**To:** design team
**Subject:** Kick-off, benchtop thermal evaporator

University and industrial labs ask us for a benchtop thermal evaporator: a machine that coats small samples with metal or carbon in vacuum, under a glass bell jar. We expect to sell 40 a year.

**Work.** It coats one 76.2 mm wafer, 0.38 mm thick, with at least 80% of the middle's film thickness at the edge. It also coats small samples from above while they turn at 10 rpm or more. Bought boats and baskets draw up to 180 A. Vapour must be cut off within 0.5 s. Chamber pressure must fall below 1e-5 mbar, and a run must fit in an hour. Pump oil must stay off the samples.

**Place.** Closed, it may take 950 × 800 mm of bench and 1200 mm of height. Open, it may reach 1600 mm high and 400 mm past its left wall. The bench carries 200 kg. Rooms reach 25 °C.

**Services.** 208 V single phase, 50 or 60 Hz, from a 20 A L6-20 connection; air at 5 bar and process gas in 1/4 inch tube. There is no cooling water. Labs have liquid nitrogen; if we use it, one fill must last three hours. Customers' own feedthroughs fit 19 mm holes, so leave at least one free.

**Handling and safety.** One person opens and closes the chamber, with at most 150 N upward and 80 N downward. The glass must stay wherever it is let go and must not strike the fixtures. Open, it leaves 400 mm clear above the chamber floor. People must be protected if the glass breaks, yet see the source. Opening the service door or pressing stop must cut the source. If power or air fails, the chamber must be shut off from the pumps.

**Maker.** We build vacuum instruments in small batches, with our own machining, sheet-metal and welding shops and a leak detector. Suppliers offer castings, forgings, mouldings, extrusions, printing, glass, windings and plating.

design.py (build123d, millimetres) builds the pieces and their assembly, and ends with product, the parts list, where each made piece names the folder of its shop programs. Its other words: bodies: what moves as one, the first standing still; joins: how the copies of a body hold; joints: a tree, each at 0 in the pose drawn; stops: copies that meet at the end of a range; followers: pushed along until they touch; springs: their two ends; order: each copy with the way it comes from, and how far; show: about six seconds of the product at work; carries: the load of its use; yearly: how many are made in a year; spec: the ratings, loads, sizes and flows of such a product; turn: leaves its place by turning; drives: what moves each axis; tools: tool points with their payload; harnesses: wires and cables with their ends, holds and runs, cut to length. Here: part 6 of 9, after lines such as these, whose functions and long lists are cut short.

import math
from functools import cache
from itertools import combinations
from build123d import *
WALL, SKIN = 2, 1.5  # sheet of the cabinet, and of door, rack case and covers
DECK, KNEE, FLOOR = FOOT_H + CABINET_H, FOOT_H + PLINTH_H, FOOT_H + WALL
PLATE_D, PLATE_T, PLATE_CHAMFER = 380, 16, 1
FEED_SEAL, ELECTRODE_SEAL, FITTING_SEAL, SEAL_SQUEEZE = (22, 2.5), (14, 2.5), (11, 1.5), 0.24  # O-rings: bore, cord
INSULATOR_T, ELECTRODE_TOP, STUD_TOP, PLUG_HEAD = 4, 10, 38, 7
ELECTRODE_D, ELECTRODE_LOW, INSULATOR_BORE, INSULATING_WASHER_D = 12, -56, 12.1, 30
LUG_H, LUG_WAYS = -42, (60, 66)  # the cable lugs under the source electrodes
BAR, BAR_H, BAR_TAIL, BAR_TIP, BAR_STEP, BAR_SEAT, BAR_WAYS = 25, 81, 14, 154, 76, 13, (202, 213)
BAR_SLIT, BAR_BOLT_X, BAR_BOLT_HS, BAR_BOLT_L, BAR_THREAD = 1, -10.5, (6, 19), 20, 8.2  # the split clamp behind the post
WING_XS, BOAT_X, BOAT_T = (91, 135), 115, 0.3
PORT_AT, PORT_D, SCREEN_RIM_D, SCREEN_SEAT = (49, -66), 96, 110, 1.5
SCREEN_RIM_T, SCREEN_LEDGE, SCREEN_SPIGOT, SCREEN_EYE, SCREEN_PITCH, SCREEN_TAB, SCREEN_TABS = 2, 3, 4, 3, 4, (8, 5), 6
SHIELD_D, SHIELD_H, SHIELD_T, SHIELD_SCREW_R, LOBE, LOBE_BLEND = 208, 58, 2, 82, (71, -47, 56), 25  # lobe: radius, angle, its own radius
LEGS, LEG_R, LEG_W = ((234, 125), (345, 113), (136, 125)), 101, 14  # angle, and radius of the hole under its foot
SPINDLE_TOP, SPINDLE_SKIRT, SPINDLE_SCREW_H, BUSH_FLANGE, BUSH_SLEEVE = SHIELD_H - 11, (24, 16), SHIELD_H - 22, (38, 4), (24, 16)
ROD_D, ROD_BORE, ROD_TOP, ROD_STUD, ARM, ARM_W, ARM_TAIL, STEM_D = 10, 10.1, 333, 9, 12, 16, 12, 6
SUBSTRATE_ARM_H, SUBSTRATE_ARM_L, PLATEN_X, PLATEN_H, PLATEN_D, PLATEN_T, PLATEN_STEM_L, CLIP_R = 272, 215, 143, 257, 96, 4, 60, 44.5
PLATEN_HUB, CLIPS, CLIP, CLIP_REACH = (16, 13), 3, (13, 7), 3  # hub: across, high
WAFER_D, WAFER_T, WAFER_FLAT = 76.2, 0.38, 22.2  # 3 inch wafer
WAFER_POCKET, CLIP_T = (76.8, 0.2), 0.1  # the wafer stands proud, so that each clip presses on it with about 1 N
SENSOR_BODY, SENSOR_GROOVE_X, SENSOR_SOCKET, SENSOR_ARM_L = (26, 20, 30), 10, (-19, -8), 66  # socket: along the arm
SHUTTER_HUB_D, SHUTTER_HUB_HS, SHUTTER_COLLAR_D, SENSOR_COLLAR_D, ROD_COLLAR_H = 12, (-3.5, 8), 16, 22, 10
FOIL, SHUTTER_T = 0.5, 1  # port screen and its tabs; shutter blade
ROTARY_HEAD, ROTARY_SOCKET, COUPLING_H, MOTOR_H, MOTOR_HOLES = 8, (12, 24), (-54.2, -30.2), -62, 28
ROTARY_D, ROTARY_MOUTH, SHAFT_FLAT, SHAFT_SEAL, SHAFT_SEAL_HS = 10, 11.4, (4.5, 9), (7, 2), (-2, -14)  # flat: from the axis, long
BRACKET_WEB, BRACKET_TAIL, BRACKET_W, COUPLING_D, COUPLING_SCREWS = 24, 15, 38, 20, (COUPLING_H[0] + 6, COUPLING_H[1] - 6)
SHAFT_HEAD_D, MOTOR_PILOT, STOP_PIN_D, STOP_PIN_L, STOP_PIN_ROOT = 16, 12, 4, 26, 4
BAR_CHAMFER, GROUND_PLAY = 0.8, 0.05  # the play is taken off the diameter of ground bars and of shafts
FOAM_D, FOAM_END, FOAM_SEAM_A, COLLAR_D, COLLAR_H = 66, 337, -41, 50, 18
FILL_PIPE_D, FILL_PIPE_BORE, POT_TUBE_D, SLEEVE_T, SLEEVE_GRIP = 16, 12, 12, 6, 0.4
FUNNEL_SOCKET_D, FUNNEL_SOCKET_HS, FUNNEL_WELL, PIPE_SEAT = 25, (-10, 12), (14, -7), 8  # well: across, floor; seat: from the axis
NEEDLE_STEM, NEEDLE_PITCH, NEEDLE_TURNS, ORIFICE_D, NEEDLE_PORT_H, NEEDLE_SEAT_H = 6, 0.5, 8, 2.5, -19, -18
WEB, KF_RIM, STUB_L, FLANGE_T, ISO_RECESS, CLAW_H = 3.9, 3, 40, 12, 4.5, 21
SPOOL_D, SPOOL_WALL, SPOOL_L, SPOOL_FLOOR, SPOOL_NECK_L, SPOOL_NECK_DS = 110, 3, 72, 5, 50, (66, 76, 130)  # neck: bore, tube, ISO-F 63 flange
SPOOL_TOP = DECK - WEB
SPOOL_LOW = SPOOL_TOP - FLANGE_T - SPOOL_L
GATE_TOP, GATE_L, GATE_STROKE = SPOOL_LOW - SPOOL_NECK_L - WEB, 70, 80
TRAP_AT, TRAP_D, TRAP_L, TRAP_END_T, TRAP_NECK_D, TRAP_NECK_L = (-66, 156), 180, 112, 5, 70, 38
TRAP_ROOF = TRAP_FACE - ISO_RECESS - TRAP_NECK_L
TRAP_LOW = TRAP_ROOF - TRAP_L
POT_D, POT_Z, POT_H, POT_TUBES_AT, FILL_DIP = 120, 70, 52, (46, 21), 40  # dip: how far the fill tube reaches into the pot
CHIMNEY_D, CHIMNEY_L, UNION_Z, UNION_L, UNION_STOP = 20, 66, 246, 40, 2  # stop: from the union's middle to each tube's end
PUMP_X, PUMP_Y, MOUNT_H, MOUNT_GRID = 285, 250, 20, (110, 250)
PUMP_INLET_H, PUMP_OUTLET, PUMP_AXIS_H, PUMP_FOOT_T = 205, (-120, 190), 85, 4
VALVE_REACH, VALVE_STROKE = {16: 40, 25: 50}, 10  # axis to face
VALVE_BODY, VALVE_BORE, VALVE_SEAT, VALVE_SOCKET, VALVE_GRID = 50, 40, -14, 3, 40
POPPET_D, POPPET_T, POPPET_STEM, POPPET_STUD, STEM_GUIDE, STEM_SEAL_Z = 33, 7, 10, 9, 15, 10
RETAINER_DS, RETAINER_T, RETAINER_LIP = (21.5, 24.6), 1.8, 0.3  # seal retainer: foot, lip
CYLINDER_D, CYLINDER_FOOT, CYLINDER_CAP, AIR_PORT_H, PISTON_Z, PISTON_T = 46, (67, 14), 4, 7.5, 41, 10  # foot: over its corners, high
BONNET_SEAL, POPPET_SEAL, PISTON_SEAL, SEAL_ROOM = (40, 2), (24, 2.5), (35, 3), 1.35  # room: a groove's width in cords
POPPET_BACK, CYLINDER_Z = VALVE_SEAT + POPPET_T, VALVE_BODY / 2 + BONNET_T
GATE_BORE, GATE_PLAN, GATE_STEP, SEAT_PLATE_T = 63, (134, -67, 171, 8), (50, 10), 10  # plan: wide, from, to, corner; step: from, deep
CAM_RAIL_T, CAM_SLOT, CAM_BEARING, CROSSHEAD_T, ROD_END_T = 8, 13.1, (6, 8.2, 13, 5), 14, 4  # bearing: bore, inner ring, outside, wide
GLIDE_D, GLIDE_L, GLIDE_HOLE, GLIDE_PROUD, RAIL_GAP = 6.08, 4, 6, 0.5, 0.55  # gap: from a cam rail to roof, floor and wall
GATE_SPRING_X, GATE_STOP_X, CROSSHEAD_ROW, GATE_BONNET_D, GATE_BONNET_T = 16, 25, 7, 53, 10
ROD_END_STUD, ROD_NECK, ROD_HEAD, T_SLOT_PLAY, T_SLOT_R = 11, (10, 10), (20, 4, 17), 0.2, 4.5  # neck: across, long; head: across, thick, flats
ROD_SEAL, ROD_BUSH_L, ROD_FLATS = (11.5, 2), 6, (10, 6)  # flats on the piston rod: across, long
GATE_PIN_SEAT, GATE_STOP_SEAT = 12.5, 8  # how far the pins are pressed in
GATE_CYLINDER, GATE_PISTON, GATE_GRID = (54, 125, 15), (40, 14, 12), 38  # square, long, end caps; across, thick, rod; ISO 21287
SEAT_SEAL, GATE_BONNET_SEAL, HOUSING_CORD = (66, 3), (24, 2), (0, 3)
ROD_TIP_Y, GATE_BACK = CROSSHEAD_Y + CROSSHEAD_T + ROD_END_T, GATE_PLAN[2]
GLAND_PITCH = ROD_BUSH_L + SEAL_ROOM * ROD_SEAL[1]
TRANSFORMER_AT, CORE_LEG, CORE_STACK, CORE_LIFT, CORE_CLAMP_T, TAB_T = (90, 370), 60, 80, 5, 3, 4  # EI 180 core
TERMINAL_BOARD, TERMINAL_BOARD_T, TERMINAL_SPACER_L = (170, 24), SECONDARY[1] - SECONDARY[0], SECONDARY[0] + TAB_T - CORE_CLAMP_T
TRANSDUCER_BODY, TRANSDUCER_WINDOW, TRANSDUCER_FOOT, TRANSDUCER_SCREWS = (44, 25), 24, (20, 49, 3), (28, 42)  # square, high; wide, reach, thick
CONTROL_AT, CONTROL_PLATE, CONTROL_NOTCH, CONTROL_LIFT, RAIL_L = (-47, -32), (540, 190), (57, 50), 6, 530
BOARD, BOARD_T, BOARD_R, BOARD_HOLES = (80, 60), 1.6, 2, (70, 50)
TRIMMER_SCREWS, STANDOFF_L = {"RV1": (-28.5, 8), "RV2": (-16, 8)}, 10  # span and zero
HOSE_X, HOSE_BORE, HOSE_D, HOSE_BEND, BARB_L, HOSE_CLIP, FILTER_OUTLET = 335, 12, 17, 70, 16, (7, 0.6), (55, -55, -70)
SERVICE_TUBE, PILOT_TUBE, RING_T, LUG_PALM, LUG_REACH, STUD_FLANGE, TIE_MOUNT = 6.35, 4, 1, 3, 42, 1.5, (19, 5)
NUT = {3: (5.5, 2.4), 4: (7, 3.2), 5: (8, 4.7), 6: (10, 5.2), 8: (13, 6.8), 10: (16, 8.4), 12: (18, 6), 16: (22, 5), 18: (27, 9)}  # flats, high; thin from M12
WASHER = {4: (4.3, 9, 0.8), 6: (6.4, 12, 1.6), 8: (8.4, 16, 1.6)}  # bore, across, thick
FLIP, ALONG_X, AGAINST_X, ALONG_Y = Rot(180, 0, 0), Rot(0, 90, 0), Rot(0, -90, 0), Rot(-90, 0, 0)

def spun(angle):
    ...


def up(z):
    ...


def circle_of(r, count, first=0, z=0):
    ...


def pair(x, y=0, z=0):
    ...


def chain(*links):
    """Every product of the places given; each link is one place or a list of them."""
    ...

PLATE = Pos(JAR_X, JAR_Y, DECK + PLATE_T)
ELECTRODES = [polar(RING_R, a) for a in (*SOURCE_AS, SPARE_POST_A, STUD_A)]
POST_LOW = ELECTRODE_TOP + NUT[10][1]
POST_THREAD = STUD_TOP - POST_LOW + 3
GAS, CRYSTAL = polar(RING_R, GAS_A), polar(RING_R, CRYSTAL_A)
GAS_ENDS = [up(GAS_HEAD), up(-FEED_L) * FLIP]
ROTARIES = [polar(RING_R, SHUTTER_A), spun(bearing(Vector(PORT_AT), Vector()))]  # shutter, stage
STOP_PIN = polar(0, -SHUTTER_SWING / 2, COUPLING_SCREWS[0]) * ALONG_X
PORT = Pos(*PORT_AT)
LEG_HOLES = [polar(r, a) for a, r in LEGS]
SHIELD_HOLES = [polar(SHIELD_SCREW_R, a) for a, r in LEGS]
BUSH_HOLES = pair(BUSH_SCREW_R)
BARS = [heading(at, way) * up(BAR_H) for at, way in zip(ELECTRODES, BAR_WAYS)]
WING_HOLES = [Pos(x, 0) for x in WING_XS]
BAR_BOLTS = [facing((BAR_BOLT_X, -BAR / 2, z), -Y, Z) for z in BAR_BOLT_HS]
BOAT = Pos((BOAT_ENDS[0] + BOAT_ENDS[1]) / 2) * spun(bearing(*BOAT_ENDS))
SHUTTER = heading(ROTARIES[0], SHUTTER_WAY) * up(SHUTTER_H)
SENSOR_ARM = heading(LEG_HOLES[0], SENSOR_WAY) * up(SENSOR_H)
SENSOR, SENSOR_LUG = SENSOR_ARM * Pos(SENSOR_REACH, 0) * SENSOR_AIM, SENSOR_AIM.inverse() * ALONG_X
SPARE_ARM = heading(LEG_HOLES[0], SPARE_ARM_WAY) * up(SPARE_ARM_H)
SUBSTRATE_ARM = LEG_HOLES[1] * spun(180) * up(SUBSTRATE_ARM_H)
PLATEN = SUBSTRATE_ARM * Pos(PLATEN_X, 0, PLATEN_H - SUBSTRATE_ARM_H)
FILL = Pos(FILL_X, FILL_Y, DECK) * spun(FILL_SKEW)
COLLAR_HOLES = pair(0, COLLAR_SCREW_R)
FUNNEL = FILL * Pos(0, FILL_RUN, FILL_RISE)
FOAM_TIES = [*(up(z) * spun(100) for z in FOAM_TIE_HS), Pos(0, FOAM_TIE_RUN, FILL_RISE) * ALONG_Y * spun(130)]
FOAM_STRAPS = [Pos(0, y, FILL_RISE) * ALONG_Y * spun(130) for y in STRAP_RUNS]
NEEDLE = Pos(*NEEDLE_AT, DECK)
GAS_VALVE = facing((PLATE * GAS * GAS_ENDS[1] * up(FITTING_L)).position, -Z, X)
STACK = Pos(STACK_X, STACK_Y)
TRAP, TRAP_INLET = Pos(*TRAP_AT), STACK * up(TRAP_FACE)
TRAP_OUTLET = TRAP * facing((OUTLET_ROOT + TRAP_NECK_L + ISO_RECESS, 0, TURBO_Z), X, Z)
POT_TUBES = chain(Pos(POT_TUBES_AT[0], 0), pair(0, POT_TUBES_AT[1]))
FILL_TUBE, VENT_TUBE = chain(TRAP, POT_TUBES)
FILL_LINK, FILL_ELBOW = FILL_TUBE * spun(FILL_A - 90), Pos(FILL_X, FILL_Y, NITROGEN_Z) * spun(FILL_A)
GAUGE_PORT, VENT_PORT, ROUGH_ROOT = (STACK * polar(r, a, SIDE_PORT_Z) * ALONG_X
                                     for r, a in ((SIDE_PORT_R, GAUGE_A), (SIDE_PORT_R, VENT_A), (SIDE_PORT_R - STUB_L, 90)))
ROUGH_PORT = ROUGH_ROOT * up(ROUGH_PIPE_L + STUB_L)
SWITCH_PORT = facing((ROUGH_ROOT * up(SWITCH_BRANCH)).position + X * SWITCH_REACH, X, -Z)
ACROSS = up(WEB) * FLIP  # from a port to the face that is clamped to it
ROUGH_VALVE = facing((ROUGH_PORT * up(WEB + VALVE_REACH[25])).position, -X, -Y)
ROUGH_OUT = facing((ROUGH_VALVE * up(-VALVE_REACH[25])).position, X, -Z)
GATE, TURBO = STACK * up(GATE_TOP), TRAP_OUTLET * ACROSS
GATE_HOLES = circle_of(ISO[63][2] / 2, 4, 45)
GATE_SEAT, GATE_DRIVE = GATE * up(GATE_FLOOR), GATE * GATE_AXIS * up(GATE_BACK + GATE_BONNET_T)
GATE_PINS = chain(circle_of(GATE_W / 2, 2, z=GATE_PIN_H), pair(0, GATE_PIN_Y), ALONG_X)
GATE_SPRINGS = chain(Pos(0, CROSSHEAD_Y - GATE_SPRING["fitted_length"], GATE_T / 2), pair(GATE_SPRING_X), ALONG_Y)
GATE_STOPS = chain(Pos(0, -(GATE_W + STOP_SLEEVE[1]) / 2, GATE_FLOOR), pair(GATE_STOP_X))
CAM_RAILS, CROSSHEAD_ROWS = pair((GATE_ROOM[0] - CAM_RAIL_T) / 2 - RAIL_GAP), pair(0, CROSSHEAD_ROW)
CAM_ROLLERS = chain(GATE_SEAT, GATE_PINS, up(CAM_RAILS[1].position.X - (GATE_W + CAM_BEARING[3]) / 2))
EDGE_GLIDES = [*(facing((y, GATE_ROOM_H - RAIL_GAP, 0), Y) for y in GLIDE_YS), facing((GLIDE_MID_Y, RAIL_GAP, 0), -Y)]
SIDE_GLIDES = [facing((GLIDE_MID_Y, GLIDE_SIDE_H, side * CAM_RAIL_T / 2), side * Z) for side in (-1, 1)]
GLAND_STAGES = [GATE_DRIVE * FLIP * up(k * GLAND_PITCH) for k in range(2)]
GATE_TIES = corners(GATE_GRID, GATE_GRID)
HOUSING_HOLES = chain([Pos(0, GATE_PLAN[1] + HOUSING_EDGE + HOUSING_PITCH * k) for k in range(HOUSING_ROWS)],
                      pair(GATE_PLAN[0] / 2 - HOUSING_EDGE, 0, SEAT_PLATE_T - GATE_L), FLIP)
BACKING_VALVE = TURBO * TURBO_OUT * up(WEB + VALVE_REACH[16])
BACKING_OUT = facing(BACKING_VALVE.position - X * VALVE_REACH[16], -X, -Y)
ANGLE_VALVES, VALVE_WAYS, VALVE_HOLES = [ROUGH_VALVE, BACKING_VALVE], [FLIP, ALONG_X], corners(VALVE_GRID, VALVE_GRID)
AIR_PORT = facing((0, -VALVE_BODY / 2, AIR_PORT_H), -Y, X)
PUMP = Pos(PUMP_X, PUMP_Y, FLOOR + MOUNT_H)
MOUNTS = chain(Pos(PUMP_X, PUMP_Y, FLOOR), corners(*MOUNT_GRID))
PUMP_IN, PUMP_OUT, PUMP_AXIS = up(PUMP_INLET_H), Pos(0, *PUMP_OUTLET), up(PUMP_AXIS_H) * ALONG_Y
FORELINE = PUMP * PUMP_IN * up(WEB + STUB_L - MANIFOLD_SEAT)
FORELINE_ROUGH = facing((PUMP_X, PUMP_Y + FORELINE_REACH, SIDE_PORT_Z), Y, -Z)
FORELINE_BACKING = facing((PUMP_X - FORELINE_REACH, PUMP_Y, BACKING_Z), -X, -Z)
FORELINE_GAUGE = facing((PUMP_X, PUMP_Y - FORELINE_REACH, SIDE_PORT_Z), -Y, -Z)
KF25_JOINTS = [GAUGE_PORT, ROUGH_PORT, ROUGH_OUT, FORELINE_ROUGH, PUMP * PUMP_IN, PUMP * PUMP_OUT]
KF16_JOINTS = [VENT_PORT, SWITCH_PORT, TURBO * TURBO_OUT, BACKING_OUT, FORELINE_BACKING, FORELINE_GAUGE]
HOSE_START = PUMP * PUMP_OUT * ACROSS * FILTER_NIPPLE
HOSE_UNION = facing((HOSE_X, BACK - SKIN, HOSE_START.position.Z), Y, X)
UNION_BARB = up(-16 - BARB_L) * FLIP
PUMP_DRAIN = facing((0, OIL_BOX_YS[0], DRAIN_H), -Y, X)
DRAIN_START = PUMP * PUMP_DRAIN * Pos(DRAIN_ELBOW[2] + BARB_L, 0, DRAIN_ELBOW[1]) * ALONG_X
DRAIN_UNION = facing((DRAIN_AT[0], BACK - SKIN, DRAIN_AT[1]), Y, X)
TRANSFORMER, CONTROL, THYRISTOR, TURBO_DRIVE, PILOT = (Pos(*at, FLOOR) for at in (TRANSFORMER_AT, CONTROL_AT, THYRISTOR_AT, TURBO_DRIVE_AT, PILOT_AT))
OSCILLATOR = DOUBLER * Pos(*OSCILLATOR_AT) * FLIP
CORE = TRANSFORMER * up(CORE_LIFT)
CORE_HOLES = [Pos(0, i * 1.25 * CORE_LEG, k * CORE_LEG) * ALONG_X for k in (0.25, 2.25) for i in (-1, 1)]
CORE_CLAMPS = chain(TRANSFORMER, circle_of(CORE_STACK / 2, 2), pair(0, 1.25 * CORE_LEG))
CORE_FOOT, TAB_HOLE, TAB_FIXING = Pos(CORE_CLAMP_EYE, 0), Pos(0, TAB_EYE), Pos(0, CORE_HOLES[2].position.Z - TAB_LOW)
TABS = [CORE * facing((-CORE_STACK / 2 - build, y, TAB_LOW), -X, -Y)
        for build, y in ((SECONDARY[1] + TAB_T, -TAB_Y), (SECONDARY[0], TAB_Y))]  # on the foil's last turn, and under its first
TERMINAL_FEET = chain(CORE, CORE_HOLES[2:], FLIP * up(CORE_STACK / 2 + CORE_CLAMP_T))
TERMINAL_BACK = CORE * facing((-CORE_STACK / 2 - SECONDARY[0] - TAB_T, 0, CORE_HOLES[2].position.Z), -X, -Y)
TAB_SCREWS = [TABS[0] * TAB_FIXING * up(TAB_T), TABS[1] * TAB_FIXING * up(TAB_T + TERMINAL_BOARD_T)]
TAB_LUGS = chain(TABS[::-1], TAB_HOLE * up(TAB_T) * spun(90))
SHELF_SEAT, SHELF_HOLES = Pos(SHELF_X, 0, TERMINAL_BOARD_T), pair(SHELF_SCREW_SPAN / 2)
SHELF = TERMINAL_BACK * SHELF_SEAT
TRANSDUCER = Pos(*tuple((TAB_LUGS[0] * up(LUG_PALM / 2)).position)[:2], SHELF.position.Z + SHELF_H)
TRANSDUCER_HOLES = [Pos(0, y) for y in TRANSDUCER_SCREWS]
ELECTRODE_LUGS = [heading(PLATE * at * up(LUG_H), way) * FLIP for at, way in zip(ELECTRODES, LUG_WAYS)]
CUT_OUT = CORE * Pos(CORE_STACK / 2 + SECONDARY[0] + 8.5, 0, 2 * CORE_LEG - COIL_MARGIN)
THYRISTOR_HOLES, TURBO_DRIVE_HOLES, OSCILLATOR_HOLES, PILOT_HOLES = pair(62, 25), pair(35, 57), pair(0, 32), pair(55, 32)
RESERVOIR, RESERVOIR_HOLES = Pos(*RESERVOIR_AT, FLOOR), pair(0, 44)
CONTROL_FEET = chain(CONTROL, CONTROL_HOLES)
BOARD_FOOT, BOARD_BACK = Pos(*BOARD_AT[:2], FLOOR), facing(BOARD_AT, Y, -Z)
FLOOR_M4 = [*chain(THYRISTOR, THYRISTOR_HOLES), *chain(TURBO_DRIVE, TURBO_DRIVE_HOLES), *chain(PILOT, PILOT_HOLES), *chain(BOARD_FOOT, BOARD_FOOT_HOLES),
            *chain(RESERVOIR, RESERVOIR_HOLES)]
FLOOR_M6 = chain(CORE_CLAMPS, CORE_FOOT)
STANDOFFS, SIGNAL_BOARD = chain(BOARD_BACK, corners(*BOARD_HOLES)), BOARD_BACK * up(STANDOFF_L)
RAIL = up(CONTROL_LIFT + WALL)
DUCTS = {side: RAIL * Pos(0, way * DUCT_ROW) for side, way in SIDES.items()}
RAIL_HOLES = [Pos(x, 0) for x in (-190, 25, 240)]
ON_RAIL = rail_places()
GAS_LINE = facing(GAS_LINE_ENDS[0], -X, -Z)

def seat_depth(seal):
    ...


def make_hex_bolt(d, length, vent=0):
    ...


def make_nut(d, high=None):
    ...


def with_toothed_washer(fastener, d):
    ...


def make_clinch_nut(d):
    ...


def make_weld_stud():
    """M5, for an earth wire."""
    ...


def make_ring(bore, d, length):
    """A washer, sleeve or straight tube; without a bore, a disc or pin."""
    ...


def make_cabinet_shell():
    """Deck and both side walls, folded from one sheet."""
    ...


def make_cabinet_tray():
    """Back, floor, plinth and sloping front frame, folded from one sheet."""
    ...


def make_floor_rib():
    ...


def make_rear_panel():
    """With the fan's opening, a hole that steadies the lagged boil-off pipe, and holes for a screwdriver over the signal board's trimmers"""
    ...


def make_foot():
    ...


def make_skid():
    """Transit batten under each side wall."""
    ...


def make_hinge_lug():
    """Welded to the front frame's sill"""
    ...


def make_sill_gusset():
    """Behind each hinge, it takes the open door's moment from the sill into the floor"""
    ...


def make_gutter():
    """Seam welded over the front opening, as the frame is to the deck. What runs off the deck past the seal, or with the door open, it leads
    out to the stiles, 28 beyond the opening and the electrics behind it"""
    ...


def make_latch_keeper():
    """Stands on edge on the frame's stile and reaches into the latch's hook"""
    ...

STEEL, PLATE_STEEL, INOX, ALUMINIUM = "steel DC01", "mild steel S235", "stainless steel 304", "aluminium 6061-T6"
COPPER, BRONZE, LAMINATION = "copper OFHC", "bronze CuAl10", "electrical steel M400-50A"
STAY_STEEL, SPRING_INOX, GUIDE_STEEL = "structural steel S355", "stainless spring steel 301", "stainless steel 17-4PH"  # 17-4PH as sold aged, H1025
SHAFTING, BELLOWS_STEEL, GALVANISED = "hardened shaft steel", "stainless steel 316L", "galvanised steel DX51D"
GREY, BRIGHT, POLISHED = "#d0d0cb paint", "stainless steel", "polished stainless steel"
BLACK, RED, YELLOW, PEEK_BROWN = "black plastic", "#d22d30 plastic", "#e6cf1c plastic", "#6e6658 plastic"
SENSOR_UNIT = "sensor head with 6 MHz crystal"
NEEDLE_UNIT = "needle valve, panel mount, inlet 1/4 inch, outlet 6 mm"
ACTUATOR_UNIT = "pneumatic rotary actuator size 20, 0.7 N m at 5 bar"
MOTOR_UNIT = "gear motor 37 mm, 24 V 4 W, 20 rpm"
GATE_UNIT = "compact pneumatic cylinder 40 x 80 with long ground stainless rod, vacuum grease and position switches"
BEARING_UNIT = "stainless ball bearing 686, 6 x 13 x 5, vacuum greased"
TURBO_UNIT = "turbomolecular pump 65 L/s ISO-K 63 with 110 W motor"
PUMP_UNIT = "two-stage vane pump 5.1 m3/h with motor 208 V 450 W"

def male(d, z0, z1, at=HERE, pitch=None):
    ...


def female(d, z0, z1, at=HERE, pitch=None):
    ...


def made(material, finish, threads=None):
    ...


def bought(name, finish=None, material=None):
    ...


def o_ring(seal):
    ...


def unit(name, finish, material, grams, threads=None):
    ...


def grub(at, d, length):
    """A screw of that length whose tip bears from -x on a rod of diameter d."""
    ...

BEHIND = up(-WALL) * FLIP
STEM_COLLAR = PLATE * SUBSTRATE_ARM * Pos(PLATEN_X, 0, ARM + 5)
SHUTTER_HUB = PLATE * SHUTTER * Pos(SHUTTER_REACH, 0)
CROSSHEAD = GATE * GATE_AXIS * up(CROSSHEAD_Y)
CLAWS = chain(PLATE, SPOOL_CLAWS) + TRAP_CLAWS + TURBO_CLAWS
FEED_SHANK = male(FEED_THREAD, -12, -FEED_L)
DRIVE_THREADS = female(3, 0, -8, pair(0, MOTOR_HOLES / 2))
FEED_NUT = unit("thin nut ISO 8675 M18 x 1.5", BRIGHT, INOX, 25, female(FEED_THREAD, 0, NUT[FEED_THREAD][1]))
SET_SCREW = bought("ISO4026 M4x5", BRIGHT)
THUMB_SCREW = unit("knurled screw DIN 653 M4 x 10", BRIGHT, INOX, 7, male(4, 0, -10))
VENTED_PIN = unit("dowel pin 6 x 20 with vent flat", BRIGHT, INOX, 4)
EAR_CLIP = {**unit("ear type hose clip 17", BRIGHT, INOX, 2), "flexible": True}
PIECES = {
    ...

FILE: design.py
    "Electrode seal": (chain(PLATE, ELECTRODES, up(INSULATOR_T - seat_depth(ELECTRODE_SEAL) / 2)), o_ring(ELECTRODE_SEAL)),
    "Electrode": (chain(PLATE, ELECTRODES), made(COPPER, "nickel", male(10, ELECTRODE_TOP, STUD_TOP) + male(12, -18, ELECTRODE_LOW))),
    "Insulating washer": (chain(PLATE, ELECTRODES, up(-PLATE_T) * FLIP), made("PEEK", PEEK_BROWN)),
    "Electrode nut": (chain(PLATE, ELECTRODES, up(-PLATE_T - INSULATOR_T) * FLIP), bought("ISO4035 M12", "brass")),
    "Lug nut": (chain(PLATE, [up(LUG_H + NUT[12][1]), up(LUG_H - LUG_PALM)], ELECTRODES[:2], FLIP), bought("ISO4035 M12", "brass")),
    "Stud nut": (chain(PLATE * ELECTRODES[3] * up(ELECTRODE_TOP), [up(0), up(NUT[10][1]) * spun(25)]), bought("ISO4032 M10", BRIGHT)),
    "Gas feedthrough": (PLATE * GAS, made(INOX, BRIGHT, FEED_SHANK + female(10, 0, -9, GAS_ENDS, 1))),
    "Fitting seal": (PLATE * GAS * GAS_ENDS[1] * up(-seat_depth(FITTING_SEAL) / 2), o_ring(FITTING_SEAL)),
    "Gas fitting": (PLATE * GAS * GAS_ENDS[0], unit("compression fitting 8 mm, M10 x 1", "brass", "brass", 24, male(10, 0, -7, pitch=1))),
    "Gas inlet fitting": (PLATE * GAS * GAS_ENDS[1], unit("compression fitting 1/4 inch, M10 x 1", "brass", "brass", 24, male(10, 0, -7, pitch=1))),
    "Gas tube": (PLATE * GAS, made(INOX, BRIGHT)),
    "Crystal feedthrough": (PLATE * CRYSTAL, unit("coaxial baseplate feedthrough, BNC", BRIGHT, INOX, 105, FEED_SHANK)),
    # Source, shield and fixtures
    "Source post": (chain(PLATE, ELECTRODES[:3], up(POST_LOW)), made(COPPER, "nickel", female(10, 0, POST_THREAD))),
    "Post nut": (chain(PLATE, ELECTRODES[:3], up(ELECTRODE_TOP)), bought("ISO4032 M10", BRIGHT)),
    "Source bar": (chain(PLATE, BARS), made(COPPER, "copper")),
    "Bar bolt": (chain(PLATE, BARS, BAR_BOLTS), unit("vented hexagon screw M4 x 20, silver plated", BRIGHT, INOX, 2.4, male(4, 0, -BAR_BOLT_L))),
    "Boat": (PLATE * BOAT, unit("tungsten boat 88 x 9 x 0.3, 200 A", "steel", "tungsten", 5)),
    "Source jaw": (chain(PLATE, BARS, up(BAR_SEAT + BOAT_T)), made(COPPER, "copper")),
    "Wing screw": ([at for bar, a in zip(BARS, (-55, 24)) for at in chain(PLATE * bar, WING_HOLES, up(BAR + BOAT_T) * spun(a))],
                   unit("wing screw M6 x 22", "brass", "bronze", 14, male(6, 0, -22))),
    "Shield": (PLATE * up(SHIELD_H), made(INOX, BRIGHT)),

    "Shield leg": ([PLATE * spun(a) for a, _ in LEGS], made(INOX, BRIGHT)),
    "Shield washer": (chain(PLATE, SHIELD_HOLES, up(SHIELD_H)), bought("ISO7089 M4", BRIGHT)),
    "Shield screw": (chain(PLATE, SHIELD_HOLES, up(SHIELD_H + WASHER[4][2])), bought("ISO4762 M4x10", BRIGHT)),
    "Shield nut": (chain(PLATE, SHIELD_HOLES, up(SHIELD_H - SHIELD_T - SKIN) * FLIP), bought("ISO4032 M4", BRIGHT)),
    "Leg screw": (PLATE * LEG_HOLES[2] * up(SKIN), unit("vented socket cap screw M6 x 10", BRIGHT, INOX, 4, male(6, 0, -10))),
    "Screen rim": (PLATE * PORT, made(INOX, BRIGHT)),
    "Port screen": (PLATE * PORT * up(SCREEN_SEAT), made(INOX, BRIGHT)),
    "Screen tab": (chain(PLATE * PORT, circle_of(PORT_D / 2 + 2, SCREEN_TABS, 20, SCREEN_RIM_T)), made(INOX, BRIGHT)),
    "Fixture rod": (chain(PLATE, LEG_HOLES[:2], up(SKIN)), made(INOX, BRIGHT, male(6, 0, -ROD_STUD))),
    "Substrate arm": (PLATE * SUBSTRATE_ARM, made(ALUMINIUM, "aluminium")),
    "Spare arm": (PLATE * SPARE_ARM, made(ALUMINIUM, "aluminium")),
    "Arm thumb screw": (grub(chain(PLATE, [SUBSTRATE_ARM, SPARE_ARM], up(ARM / 2)), ROD_D, 10), THUMB_SCREW),
    "Stem thumb screw": (grub(PLATE * SUBSTRATE_ARM * Pos(PLATEN_X, 0, ARM / 2) * spun(90), 6, 10), THUMB_SCREW),
    "Platen": (PLATE * PLATEN, made(INOX, BRIGHT)),
    "Platen stem": (PLATE * PLATEN * up(PLATEN_T), made(INOX, BRIGHT)),
    "Stem collar": (STEM_COLLAR, unit("shaft collar 6 mm", BRIGHT, INOX, 13, female(4, -8, -3, ALONG_X))),
    "Stem set screw": (grub(STEM_COLLAR, 6, 5), SET_SCREW),
    "Wafer": (PLATE * PLATEN * up(WAFER_POCKET[1] - WAFER_T), {**unit("silicon wafer 76.2 mm", "steel", "silicon", 4), "prop": True}),
    "Wafer clip": (chain(PLATE * PLATEN, circle_of(CLIP_R, CLIPS)), {**made(SPRING_INOX, BRIGHT), "flexible": True}),
    "Clip screw": (chain(PLATE * PLATEN, circle_of(CLIP_R, CLIPS, z=-CLIP_T), FLIP), bought("ISO4762 M3x5", BRIGHT)),
    "Sensor collar": (PLATE * SENSOR_ARM, made(INOX, BRIGHT, female(5, 5, 11, ALONG_X))),
    "Sensor set screw": (grub(PLATE * SENSOR_ARM, ROD_D, 5), SET_SCREW),
    "Sensor arm": (PLATE * SENSOR_ARM * ALONG_X * up(5.5), made(INOX, BRIGHT, male(5, 0, 14, [up(0), up(SENSOR_ARM_L - 14)]))),
    "Sensor nut": (PLATE * SENSOR * SENSOR_LUG * up(SENSOR_SOCKET[0]) * FLIP, bought("ISO4035 M5", BRIGHT)),
    "Sensor head": (PLATE * SENSOR, unit(SENSOR_UNIT, "gold", INOX, 70, female(5, *SENSOR_SOCKET, SENSOR_LUG))),
    "Sensor crystal": (PLATE * SENSOR * ALONG_Y * up(9), unit(SENSOR_UNIT, "gold", "quartz", 0.1)),
    "Lead plug": (PLATE * CRYSTAL, unit("BNC plug for vacuum", BRIGHT, INOX, 22)),
    "Head plug": (PLATE * SENSOR, unit("miniature coaxial plug 10-32", "gold", "brass", 2)),
    # Shutter and stage drives
    "Rotary body": (chain(PLATE, ROTARIES), made(BRONZE, "bronze", FEED_SHANK)),
    "Rotary nut": (chain(PLATE, ROTARIES, up(-PLATE_T) * BEHIND), FEED_NUT),
    "Rotary shaft": (chain(PLATE, ROTARIES), made(INOX, BRIGHT)),
    "Shaft seal": (chain(PLATE, ROTARIES, [up(z) for z in SHAFT_SEAL_HS]), o_ring(SHAFT_SEAL)),
    "Socket set screw": (grub(PLATE * ROTARIES[0] * up(sum(ROTARY_SOCKET) / 2), STEM_D, 5)
                         + grub(PLATE * ROTARIES[1] * up(sum(ROTARY_SOCKET) / 2) * spun(180), SHAFT_HEAD_D - GROUND_PLAY, 5), SET_SCREW),
    "Coupling": (chain(PLATE, ROTARIES), made(INOX, BRIGHT)),
    "Shutter stop pin": (PLATE * ROTARIES[0] * STOP_PIN * up(STOP_PIN_ROOT), bought(f"ISO2338 {STOP_PIN_D}x{STOP_PIN_L}", BRIGHT)),
    "Shaft set screw": (grub(chain(PLATE, ROTARIES, up(COUPLING_SCREWS[1])), 2 * SHAFT_FLAT[0], 5), SET_SCREW),
    "Motor set screw": (grub(chain(PLATE, ROTARIES, up(COUPLING_SCREWS[0])), 5, 5), SET_SCREW),
    "Drive bracket": (chain(PLATE, ROTARIES), made(INOX, BRIGHT)),
    "Drive screw": (chain(PLATE, ROTARIES, pair(0, MOTOR_HOLES / 2, MOTOR_H + WALL)), bought("ISO4017 M3x8")),
    "Shutter actuator": (PLATE * ROTARIES[0] * up(MOTOR_H), unit(ACTUATOR_UNIT, "aluminium", "aluminium", 110, DRIVE_THREADS)),
    "Actuator shaft": (PLATE * ROTARIES[0] * up(MOTOR_H), unit(ACTUATOR_UNIT, "steel", "steel", 7)),
    "Stage motor": (PLATE * ROTARIES[1] * up(MOTOR_H), unit(MOTOR_UNIT, "zinc steel", "steel", 190, DRIVE_THREADS)),
    "Stage motor shaft": (PLATE * ROTARIES[1] * up(MOTOR_H), unit(MOTOR_UNIT, "steel", "steel", 7)),
    "Stage spindle": (PLATE * ROTARIES[1], made(INOX, BRIGHT)),
    "Spindle set screw": (grub(PLATE * ROTARIES[1] * up(SPINDLE_SCREW_H), 8, 5), SET_SCREW),
    "Spindle bush": (PLATE * up(SHIELD_H - SHIELD_T), made(BRONZE, "bronze")),
    "Bush screw": (chain(PLATE, BUSH_HOLES, up(SHIELD_H - SHIELD_T - BUSH_FLANGE[1]) * FLIP), bought("ISO4762 M3x6", BRIGHT)),
    "Shutter rod": (PLATE * ROTARIES[0] * up(ROTARY_SOCKET[0]), made(INOX, "gold")),
    "Shutter collar": (PLATE * SHUTTER, made(INOX, "gold", female(4, 3, 8, ALONG_X))),
    "Shutter set screw": (grub(PLATE * SHUTTER, 6, 5), SET_SCREW),
    "Shutter arm": (PLATE * SHUTTER * ALONG_X * up(3.5), made(INOX, "gold", male(4, 0, 7))),
    "Shutter hub": (SHUTTER_HUB, made(INOX, "gold")),
    "Hub set screw": (SHUTTER_HUB * up(7), SET_SCREW),
    "Shutter blade": (SHUTTER_HUB * up(SHUTTER_HUB_HS[0] - SHUTTER_T), made(INOX, "gold")),
    # Nitrogen fill line and gas valve
    "Fill collar": (FILL, made(INOX, BRIGHT)),
    "Collar screw": (chain(FILL, COLLAR_HOLES, BEHIND), bought("ISO4762 M4x10")),
    "Collar set screw": (grub(FILL * up(COLLAR_H / 2) * spun(180), FILL_PIPE_D, 16), bought("ISO4026 M5x16", BRIGHT)),
    "Fill pipe": (FILL, made(INOX, BRIGHT)),
    "Funnel socket": (FUNNEL, made(INOX, BRIGHT)),
    "Funnel": (FUNNEL * up(FUNNEL_SOCKET_HS[1]), made(INOX, BRIGHT)),
    "Fill insulation": (FILL, unit("slit foam pipe insulation 16 x 25", "black rubber", "foam", 90)),
    "Foam tie": (chain(FILL, FOAM_TIES), {**unit("cable tie 3.6 x 250", BLACK, "PA6", 1), "flexible": True}),
    "Foam strap": (chain(FILL, FOAM_STRAPS), {**unit("hook-and-loop strap 19 x 300", BLACK, "PA6", 4), "flexible": True}),
    "Fill elbow": (FILL_ELBOW, unit("reducing compression elbow 16 to 12 mm", BRIGHT, INOX, 120)),
    "Needle valve": (NEEDLE, unit(NEEDLE_UNIT, BRIGHT, INOX, 95, male(12, -WALL, 6, pitch=1) + female(NEEDLE_STEM, -6, 6, pitch=NEEDLE_PITCH))),
    "Needle knob": (NEEDLE, unit(NEEDLE_UNIT, BLACK, "aluminium", 22, male(NEEDLE_STEM, -10, 6, pitch=NEEDLE_PITCH))),
    "Panel nut": (NEEDLE, unit("panel nut M12 x 1", BRIGHT, INOX, 3, female(12, 0, 2.5, pitch=1))),
    # Trap, valves and pumps
    "Spool flange": (STACK * up(SPOOL_TOP), made(INOX, BRIGHT)),
    "Spool body": (STACK * up(SPOOL_LOW), made(INOX, BRIGHT)),
    "Spool neck": (STACK * up(SPOOL_LOW - SPOOL_NECK_L), made(INOX, BRIGHT)),
    "Trap flange": (TRAP_INLET, made(INOX, BRIGHT)),
    "Outlet flange": (TRAP_OUTLET, made(INOX, BRIGHT)),
    "Trap neck": (chain([TRAP_INLET, TRAP_OUTLET], up(-ISO_RECESS - TRAP_NECK_L)), made(INOX, BRIGHT)),
    "Trap lid": (TRAP * up(TRAP_ROOF), made(INOX, BRIGHT)),
    "Trap body": (TRAP * up(TRAP_LOW), made(INOX, BRIGHT)),
    "Trap floor": (TRAP * up(TRAP_LOW - TRAP_END_T), made(INOX, BRIGHT)),
    "Trap pot": (TRAP * up(POT_Z + WALL), made(INOX, BRIGHT)),
    "Pot lid": (TRAP * up(POT_Z + POT_H - WALL), made(INOX, BRIGHT)),
    "Pot floor": (TRAP * up(POT_Z), made(INOX, BRIGHT)),
    "Pot fill tube": (FILL_TUBE * up(POT_Z + POT_H - FILL_DIP), made(INOX, BRIGHT)),
    "Boil off tube": (VENT_TUBE * up(POT_Z + POT_H - WALL), made(INOX, BRIGHT)),
    "Chimney": (chain(TRAP * up(TRAP_ROOF), POT_TUBES), made(INOX, BRIGHT)),
    "Chimney cap": (chain(TRAP * up(TRAP_ROOF + CHIMNEY_L), POT_TUBES), made(INOX, BRIGHT)),
    "Tube union": (chain(TRAP * up(UNION_Z), POT_TUBES), unit("compression union 12 mm", BRIGHT, INOX, 55)),
    "Fill link": (FILL_LINK, made(INOX, BRIGHT)),
    "Boil off pipe": (VENT_TUBE, made(INOX, BRIGHT)),
    "Fill link sleeve": (FILL_LINK, unit("slit self-sealing foam pipe insulation 12 x 6 x 170", "black rubber", "foam", 4)),
    "Boil off sleeve": (VENT_TUBE, unit("slit self-sealing foam pipe insulation 12 x 6 x 330", "black rubber", "foam", 8)),
    "Union lagging": (chain(TRAP, POT_TUBES), unit("self-adhesive foam insulating tape 50 x 3", "black rubber", "foam", 5)),
    "Elbow lagging": (FILL_ELBOW, unit("self-adhesive foam insulating tape 50 x 3", "black rubber", "foam", 4)),
    "Roughing pipe": (ROUGH_ROOT, made(INOX, BRIGHT)),
    "KF25 stub": ([GAUGE_PORT, ROUGH_PORT, FORELINE_ROUGH, PUMP * PUMP_IN * ACROSS], made(INOX, BRIGHT)),
    "KF16 stub": ([VENT_PORT, SWITCH_PORT, FORELINE_BACKING, FORELINE_GAUGE], made(INOX, BRIGHT)),
    "ISO100 ring": (STACK * up(DECK - WEB / 2), unit("centring ring ISO 100 with FKM O-ring", BRIGHT, INOX, 60)),
    "ISO63 ring": (chain([GATE, TRAP_INLET, TURBO], up(WEB / 2)), unit("centring ring ISO 63 with FKM O-ring", BRIGHT, INOX, 40)),
    "KF25 ring": (chain(KF25_JOINTS, up(WEB / 2)), unit("centring ring KF25 with FKM O-ring", BRIGHT, INOX, 10)),
    "KF16 ring": (chain(KF16_JOINTS, up(WEB / 2)), unit("centring ring KF16 with FKM O-ring", BRIGHT, INOX, 6)),
    "KF25 clamp": (chain(KF25_JOINTS, up(WEB / 2)), unit("hinged clamp ring KF25", "aluminium", "aluminium", 40)),
    "KF25 clamp jaw": (chain(KF25_JOINTS, up(WEB / 2) * FLIP), unit("hinged clamp ring KF25", "aluminium", "aluminium", 30)),
    "KF16 clamp": (chain(KF16_JOINTS, up(WEB / 2)), unit("hinged clamp ring KF16", "aluminium", "aluminium", 32)),
    "KF16 clamp jaw": (chain(KF16_JOINTS, up(WEB / 2) * FLIP), unit("hinged clamp ring KF16", "aluminium", "aluminium", 23)),
    "Claw": (CLAWS, unit("single claw ISO-K 63 to 100", "zinc steel", "steel", 36)),
    "Claw bolt": (chain(CLAWS, up(CLAW_H)), bought("ISO4017 M8x30")),
    "Gate housing": (GATE, made(ALUMINIUM, "aluminium")),
    "Seat plate": (GATE, made(ALUMINIUM, "aluminium")),
    "Housing seal": (GATE * up(SEAT_PLATE_T - GATE_L + seat_depth(HOUSING_CORD) / 2), unit("endless O-ring cord 3 x 572", "black rubber", "rubber FKM", 7)),
    "Housing screw": (chain(GATE, HOUSING_HOLES, up(SEAT_PLATE_T / 2)), bought("ISO4762 M5x16", BRIGHT)),
    "Seat seal": (GATE_SEAT * up(SEAT_SEAL[1] / 2 - seat_depth(SEAT_SEAL)), o_ring(SEAT_SEAL)),
    "Gate stop": (chain(GATE, GATE_STOPS, up(-GATE_STOP_SEAT)), VENTED_PIN),
    "Stop sleeve": (chain(GATE, GATE_STOPS), made("PEEK", PEEK_BROWN)),
    "Gate": (GATE_SEAT, made(INOX, BRIGHT)),
    "Gate pin": (chain(GATE_SEAT, GATE_PINS, up(-GATE_PIN_SEAT)), VENTED_PIN),
    "Cam bearing": (CAM_ROLLERS, unit(BEARING_UNIT, BRIGHT, "stainless steel 440C", 0.9)),
    "Cam roller": (CAM_ROLLERS, unit(BEARING_UNIT, BRIGHT, "stainless steel 440C", 1.8)),
    "Gate spring": (chain(GATE_SEAT, GATE_SPRINGS), made(SPRING_INOX, BRIGHT)),
    "Cam rail": (chain(GATE_SEAT, CAM_RAILS, Plane.YZ.location), made(BRONZE, "bronze")),
    "Rail glide": ([at for rail, side in zip(CAM_RAILS, SIDE_GLIDES)
                    for at in chain(GATE_SEAT * rail * Plane.YZ.location, [*EDGE_GLIDES, side], up(GLIDE_PROUD - GLIDE_L))], made("PEEK", PEEK_BROWN)),
    "Crosshead": (CROSSHEAD, made(INOX, BRIGHT)),
    "Crosshead screw": (chain(CROSSHEAD, CAM_RAILS, CROSSHEAD_ROWS, up(CROSSHEAD_T)), unit("vented cap screw M4 x 20", BRIGHT, INOX, 2.4, male(4, 0, -20))),
    "Rod end": (CROSSHEAD * up(CROSSHEAD_T), made(INOX, BRIGHT, male(8, 0, ROD_END_STUD, up(ROD_END_T)))),
    "Gate bonnet": (GATE_DRIVE * up(-GATE_BONNET_T), made(ALUMINIUM, "aluminium")),
    "Rod seal": (chain(GLAND_STAGES, up((ROD_BUSH_L + GLAND_PITCH) / 2)), o_ring(ROD_SEAL)),
    "Rod bush": (GLAND_STAGES, made(BRONZE, "bronze")),
    "Gate bonnet seal": (GATE_DRIVE * up(-GATE_BONNET_T - seat_depth(GATE_BONNET_SEAL) / 2), o_ring(GATE_BONNET_SEAL)),
    "Gate cylinder": (GATE_DRIVE, unit(GATE_UNIT, "aluminium", "aluminium", 560)),
    "Gate piston": (GATE_DRIVE, unit(GATE_UNIT, BRIGHT, INOX, 170, female(8, 0, 14, up(ROD_TIP_Y - GATE_BACK - GATE_BONNET_T)))),
    "Cylinder bolt": (chain(GATE_DRIVE, GATE_TIES, up(GATE_CYLINDER[1])),
                      unit("cylinder mounting screw M5 x 150", "zinc steel", "steel", 22, male(5, -118, -150))),
    "Gate bolt": (chain(GATE, GATE_HOLES, up(WEB + FLANGE_T)), bought("ISO4017 M8x25")),
    "Turbo pump": (TURBO, unit(TURBO_UNIT, "aluminium", "aluminium", 2100)),
    "Turbo rotor": (TURBO, unit(TURBO_UNIT, "aluminium", "aluminium", 300)),
    "Roughing valve body": (ROUGH_VALVE, made(INOX, BRIGHT)),
    "Backing valve body": (BACKING_VALVE, made(INOX, BRIGHT)),
    "KF25 valve stub": (chain(ROUGH_VALVE, VALVE_WAYS, up(VALVE_REACH[25])), made(INOX, BRIGHT)),
    "KF16 valve stub": (chain(BACKING_VALVE, VALVE_WAYS, up(VALVE_REACH[16])), made(INOX, BRIGHT)),
    "Poppet": (ANGLE_VALVES, made(INOX, BRIGHT, male(8, PISTON_Z, PISTON_Z + POPPET_STUD))),
    "Poppet seal": (chain(ANGLE_VALVES, up(VALVE_SEAT + seat_depth(POPPET_SEAL) - POPPET_SEAL[1] / 2)), o_ring(POPPET_SEAL)),
    "Seal retainer": (chain(ANGLE_VALVES, up(VALVE_SEAT + seat_depth(POPPET_SEAL)) * FLIP), made(INOX, BRIGHT)),
    "Retainer screw": (chain(ANGLE_VALVES, up(VALVE_SEAT + seat_depth(POPPET_SEAL) - RETAINER_T) * FLIP),
                     unit("vented cap screw M4 x 8", BRIGHT, INOX, 1.4, male(4, 0, -8))),
    "Stem seal": (chain(ANGLE_VALVES, up(STEM_SEAL_Z)), o_ring(SHAFT_SEAL)),
    "Valve bellows": (chain(ANGLE_VALVES, up(POPPET_BACK)), made(BELLOWS_STEEL, BRIGHT)),
    "Valve bonnet": (chain(ANGLE_VALVES, up(VALVE_BODY / 2)), made(INOX, BRIGHT)),
    "Bonnet seal": (chain(ANGLE_VALVES, [up(VALVE_BODY / 2) * FLIP, up(CYLINDER_Z)], up(seat_depth(BONNET_SEAL) / 2)), o_ring(BONNET_SEAL)),
    "Stem guide": (ANGLE_VALVES, made(BRONZE, "bronze")),
    "Valve piston": (chain(ANGLE_VALVES, up(PISTON_Z)), made(ALUMINIUM, "aluminium", female(8, 0, 11))),
    "Piston seal": (chain(ANGLE_VALVES, up(PISTON_Z + PISTON_T / 2)), o_ring(PISTON_SEAL)),
    "Valve spring": (chain(ANGLE_VALVES, up(PISTON_Z + PISTON_T)), made("spring steel", "steel")),
    "Valve cylinder": (chain(ANGLE_VALVES, up(CYLINDER_Z)), made(ALUMINIUM, "aluminium")),
    "Valve screw": (chain(ANGLE_VALVES, VALVE_HOLES, up(CYLINDER_Z + CYLINDER_FOOT[1])), bought("ISO4762 M4x25", BRIGHT)),
    "Air fitting": (chain(ANGLE_VALVES, up(CYLINDER_Z) * AIR_PORT), unit("push-in fitting M5 for 4 mm tube", "nickel", "brass", 4, male(5, 0, -4))),
    "Vacuum gauge": (GAUGE_PORT * ACROSS, unit("Pirani and ionisation gauge KF25, 24 V 8 W", "dark grey paint", "aluminium", 550)),
    "Vent valve": (VENT_PORT * ACROSS, unit("solenoid vent valve KF16, 24 V 4 W", "black paint", INOX, 180)),
    "Vacuum switch": (SWITCH_PORT * ACROSS, unit("vacuum switch KF16, 24 V 1 A", BRIGHT, INOX, 140)),
    "Foreline gauge": (FORELINE_GAUGE * ACROSS, unit("Pirani gauge KF16, 24 V 1 W", "dark grey paint", "aluminium", 80)),
    "Vane pump": (PUMP, unit(PUMP_UNIT, "dark grey paint", "aluminium", 19000, female(10, 0, -12, PUMP_DRAIN, 1))),
    "Vane rotor": (PUMP, unit(PUMP_UNIT, "steel", "steel", 3000)),
    "Pump mount": (MOUNTS, unit("rubber mount 25 x 20, M6 studs", "black rubber", "rubber", 28, male(6, 0, -10) + male(6, MOUNT_H, MOUNT_H + 12))),
    "Pump nut": (chain(MOUNTS, up(MOUNT_H + PUMP_FOOT_T)), bought("ISO7040 M6")),
    "Mount nut": (chain(MOUNTS, BEHIND), bought("ISO7040 M6")),
    "Mist filter": (PUMP * PUMP_OUT * ACROSS, unit("oil mist filter KF25", "aluminium", "aluminium", 450)),
    "Foreline block": (FORELINE, made(INOX, BRIGHT)),
    "Roughing hose": (ROUGH_OUT, {**unit("corrugated vacuum hose KF25 x 500", BRIGHT, INOX, 235), "flexible": True}),
    "Backing hose": (BACKING_OUT, {**unit("corrugated vacuum hose KF16 x 340", BRIGHT, INOX, 120), "flexible": True}),
    "Exhaust hose": (HOSE_START, unit("oil resistant hose 12 x 17 x 320", "black rubber", "rubber NBR", 45)),
    "Hose clip": (chain([HOSE_START, HOSE_UNION * UNION_BARB], up(-BARB_L / 2)), EAR_CLIP),
    "Drain elbow": (PUMP * PUMP_DRAIN, unit("elbow for 12 mm hose, M10 x 1 taper stud", "brass", "brass", 50, male(10, 0, -8, pitch=1))),
    "Drain hose": (DRAIN_START, unit("oil resistant hose 12 x 17 x 500", "black rubber", "rubber NBR", 70)),
    "Drain clip": (chain([DRAIN_START, DRAIN_UNION * UNION_BARB], up(-BARB_L / 2)), EAR_CLIP),
    # Source supply and controls
    "Core": (CORE, made(LAMINATION, "blackened steel")),
    "Core yoke": (CORE, made(LAMINATION, "blackened steel")),
    "Coil former": (CORE, made("insulation winding", "#c9b27c plastic")),
    "Primary winding": (CORE, made("copper winding", "copper")),
    "Coil barrier": (CORE, made("insulation winding", "#c9b27c plastic")),
    "Coil screen": (CORE, made("copper winding", "copper")),
    "Screen wrap": (CORE, made("insulation winding", "#c9b27c plastic")),
    "Secondary winding": (CORE, made("copper winding", "copper")),
    "Secondary tab": (TABS, made("copper ETP", "copper")),
    "Terminal board": (TERMINAL_BACK, made("G10 laminate", "#8a9a5b plastic")),
    "Terminal spacer": (TERMINAL_FEET, unit("spacer 14 x 15 for M6", "zinc steel", "steel", 14)),
    "Terminal washer": (chain(TERMINAL_FEET, up(TERMINAL_SPACER_L + TERMINAL_BOARD_T)), bought("ISO7089 M6")),
    "Terminal screw": (TAB_SCREWS, bought("ISO4762 M5x25")),
    "Terminal nut": (chain(TAB_SCREWS, up(-TAB_T - TERMINAL_BOARD_T) * FLIP), bought("ISO4032 M5")),
    "Thermal cut-out": (CUT_OUT, unit("thermal cut-out switch 130 C, normally closed, 250 V 10 A", "white plastic", "PBT", 5)),
    "Tab lug": (TAB_LUGS, unit("tubular cable lug 70 mm2 M8", "nickel", "copper", 35)),
    "Electrode lug": (ELECTRODE_LUGS, unit("tubular cable lug 70 mm2 M12", "nickel", "copper", 34)),
    "Tab bolt": (chain(TABS, TAB_HOLE * up(TAB_T + LUG_PALM + WASHER[8][2])), bought("ISO4017 M8x20")),
    "Tab washer": (chain(TABS, TAB_HOLE, [up(TAB_T + LUG_PALM), FLIP]), bought("ISO7089 M8")),
    "Tab nut": (chain(TABS, TAB_HOLE * FLIP * up(WASHER[8][2])), bought("ISO7040 M8")),
    "Core clamp": (CORE_CLAMPS, made(PLATE_STEEL, "zinc steel")),
    "Core bolt": (chain(CORE, CORE_HOLES[:2], up(CORE_STACK / 2 + CORE_CLAMP_T)), bought("ISO4017 M6x100")),
    "Yoke bolt": (chain(CORE, CORE_HOLES[2:], up(CORE_STACK / 2 + CORE_CLAMP_T)), bought("ISO4017 M6x130")),

    "Core nut": (chain(CORE, CORE_HOLES[:2], FLIP * up(CORE_STACK / 2 + CORE_CLAMP_T))
                 + chain(TERMINAL_FEET, up(TERMINAL_SPACER_L + TERMINAL_BOARD_T + WASHER[6][2])), bought("ISO7040 M6")),
    "Transformer screw": (chain(FLOOR_M6, up(CORE_CLAMP_T)), bought("ISO4762 M6x12")),
    "Transducer bracket": (SHELF, made(GALVANISED, "zinc steel")),
    "Bracket screw": (chain(SHELF, SHELF_HOLES, up(WALL)), bought("ISO4762 M4x12")),
    "Transducer nut": (chain(TRANSDUCER, TRANSDUCER_HOLES, BEHIND), bought("CLINCH M4")),
    "Current transducer": (TRANSDUCER, unit("split-core true-RMS current transducer 0 to 250 A, output 0 to 10 V, 24 V 0.7 W", "blue plastic", "PA6", 90)),
    "Transducer screw": (chain(TRANSDUCER, TRANSDUCER_HOLES, up(TRANSDUCER_FOOT[2])), bought("ISO4762 M4x8")),
    "Thyristor": (THYRISTOR, unit("thyristor power controller 208 V 25 A with current limit, 4 to 20 mA, finger-proof, on heat sink", "black paint", "aluminium", 850)),
    "Turbo drive": (TURBO_DRIVE, unit("turbo pump drive 24 V 110 W", "dark grey paint", "aluminium", 600)),
    "Oscillator": (OSCILLATOR, unit("crystal oscillator 6 MHz, BNC", "aluminium", "aluminium", 70)),
    "Oscillator screw": (chain(OSCILLATOR, OSCILLATOR_HOLES, up(WALL)), bought("ISO7045 M4x6")),
    "Pilot valves": (PILOT, unit("manifold of four 5/2 solenoid valves 24 V 1 W, with exhaust throttles", "grey plastic", "aluminium", 520)),
    "Air reservoir": (RESERVOIR, unit("air reservoir 0.4 L with non-return valve and pressure switch 4 bar, 24 V 1 A", "aluminium", "aluminium", 480)),
    "Gas valve": (GAS_VALVE, unit("vacuum-tight solenoid shut-off valve, inlet 6 mm, stub 1/4 inch, normally closed, 24 V 2 W", BRIGHT, INOX, 110)),
    "Gas line": (GAS_LINE, made(INOX, BRIGHT)),
    "Floor screw": (chain(FLOOR_M4, up(WALL)), bought("ISO4762 M4x8")),
    "Board bracket": (BOARD_FOOT, made(GALVANISED, "zinc steel")),
    "Signal board": (SIGNAL_BOARD, made("FR4", "green plastic")),
    "Board screw": (chain(STANDOFFS, up(STANDOFF_L + BOARD_T)), bought("ISO7045 M3x6")),
    "Control plate": (CONTROL * up(CONTROL_LIFT), made(GALVANISED, "zinc steel")),
    "Rail nut": (chain(CONTROL, [RAIL, *DUCTS.values()], RAIL_HOLES, BEHIND), bought("CLINCH M4")),
    "Plate spacer": (CONTROL_FEET, unit("spacer 10 x 6 for M4", "zinc steel", "steel", 3)),
    "Control screw": (chain(CONTROL_FEET, up(CONTROL_LIFT + WALL)), bought("ISO4762 M4x16")),
    "DIN rail": (CONTROL * RAIL, unit("DIN rail 35 x 7.5 x 530", "zinc steel", "steel", 190)),
    "Front duct": (CONTROL * DUCTS["front"], unit("slotted wire duct 25 x 60 x 478", "grey plastic", "PVC", 90)),
    "Front duct cover": (CONTROL * DUCTS["front"], unit("wire duct cover 25 x 478", "grey plastic", "PVC", 27)),
    "Rear duct": (CONTROL * DUCTS["rear"], unit("slotted wire duct 25 x 60 x 530", "grey plastic", "PVC", 100)),
    "Rear duct cover": (CONTROL * DUCTS["rear"], unit("wire duct cover 25 x 530", "grey plastic", "PVC", 30)),
    "Rail screw": (chain(CONTROL, [RAIL, *DUCTS.values()], RAIL_HOLES, up(1)), bought("ISO7045 M4x6")),
    "End stop": (ON_RAIL["End stop"], unit("end bracket, rail clip", "grey plastic", "PA6", 6)),
    "Earth terminals": (ON_RAIL["Earth terminals"], unit("earth terminal block 6 x 4 mm2, rail clip", "#8fb52c plastic", "PA6", 75)),
    "Main breaker": (ON_RAIL["Main breaker"], unit("circuit breaker 2 pole 20 A, finger-proof, rail clip", "white plastic", "PA6", 240)),
    "Control breaker": (ON_RAIL["Control breaker"], unit("circuit breaker 2 pole 6 A, finger-proof, rail clip", "white plastic", "PA6", 240)),
    "Source breaker": (ON_RAIL["Source breaker"], unit("circuit breaker 2 pole 13 A curve D, finger-proof, rail clip", "white plastic", "PA6", 240)),
    "Pump breaker": (ON_RAIL["Pump breaker"], unit("circuit breaker 2 pole 4 A curve D, finger-proof, rail clip", "white plastic", "PA6", 240)),
    "Contactor": (ON_RAIL["Contactor"], unit("contactor 25 A with mirror contact, coil 24 V with suppressor, finger-proof, rail clip", "dark grey plastic", "PA6", 280)),
    "Power supply": (ON_RAIL["Power supply"], unit("power supply 208 V to 24 V 240 W, finger-proof, rail clip", "aluminium", "aluminium", 700)),
    "Safety relay": (ON_RAIL["Safety relay"], unit("safety relay 24 V 2.5 W, two dual-channel inputs, two outputs 6 A, rail clip", YELLOW, "PA6", 180)),
    "Controller": (ON_RAIL["Controller"], unit("PLC 24 V 8 W, 12 in, 10 out with clamp diodes, 4 analogue in, 1 out, rail clip", "grey plastic", "ABS", 480)),
    "Fuse terminals": (ON_RAIL["Fuse terminals"], unit("fuse terminal block, two fuses 5 x 20 of 6.3 A and 3.15 A, rail clip", "dark grey plastic", "PA6", 32)),
    "Field terminals": (ON_RAIL["Field terminals"], unit("terminal block 9 x 2.5 mm2, poles 1 to 3 and 4 to 7 bridged, rail clip", "grey plastic", "PA6", 64)),
    "Door terminals": (ON_RAIL["Door terminals"], unit("double-level terminal block 8 x 2.5 mm2, rail clip", "grey plastic", "PA6", 48)),
}


def places(name):
    return chain(PIECES[name][0])


def copies(name, piece):
    return [place * piece for place in places(name)]


if __name__ == "__main__":
    assembly = Compound(children=[
        *copies("Cabinet shell", make_cabinet_shell()),  # Cabinet shell
        *copies("Cabinet tray", make_cabinet_tray()),  # Cabinet tray
        *copies("Floor rib", make_floor_rib()),  # Floor rib
        *copies("Hinge lug", make_hinge_lug()),  # Hinge lug
        *copies("Sill gusset", make_sill_gusset()),  # Sill gusset
        *copies("Gutter", make_gutter()),  # Gutter
        *copies("Latch keeper", make_latch_keeper()),  # Latch keeper
        *copies("Rear nut", make_clinch_nut(4)),  # Rear nut
        *copies("Switch nut", make_clinch_nut(4)),  # Switch nut
        *copies("Floor nut", make_clinch_nut(4)),  # Floor nut
        *copies("Deck nut", make_clinch_nut(5)),  # Deck nut
        *copies("Transformer nut", make_clinch_nut(6)),  # Transformer nut
        *copies("Standoff", make_ring(3, 4.2, STANDOFF_L)),  # Standoff
        *copies("Earth stud", make_weld_stud()),  # Earth stud
        *copies("Earth nut", with_toothed_washer(make_nut(5), 5)),  # Earth nut
        *copies("Foot", make_foot()),  # Foot
        *copies("Foot nut", make_nut(8)),  # Foot nut
        *copies("Skid", make_skid()),  # Skid
        *copies("Skid screw", make_hex_bolt(5, 25)),  # Skid screw
        *copies("Rear panel", make_rear_panel()),  # Rear panel
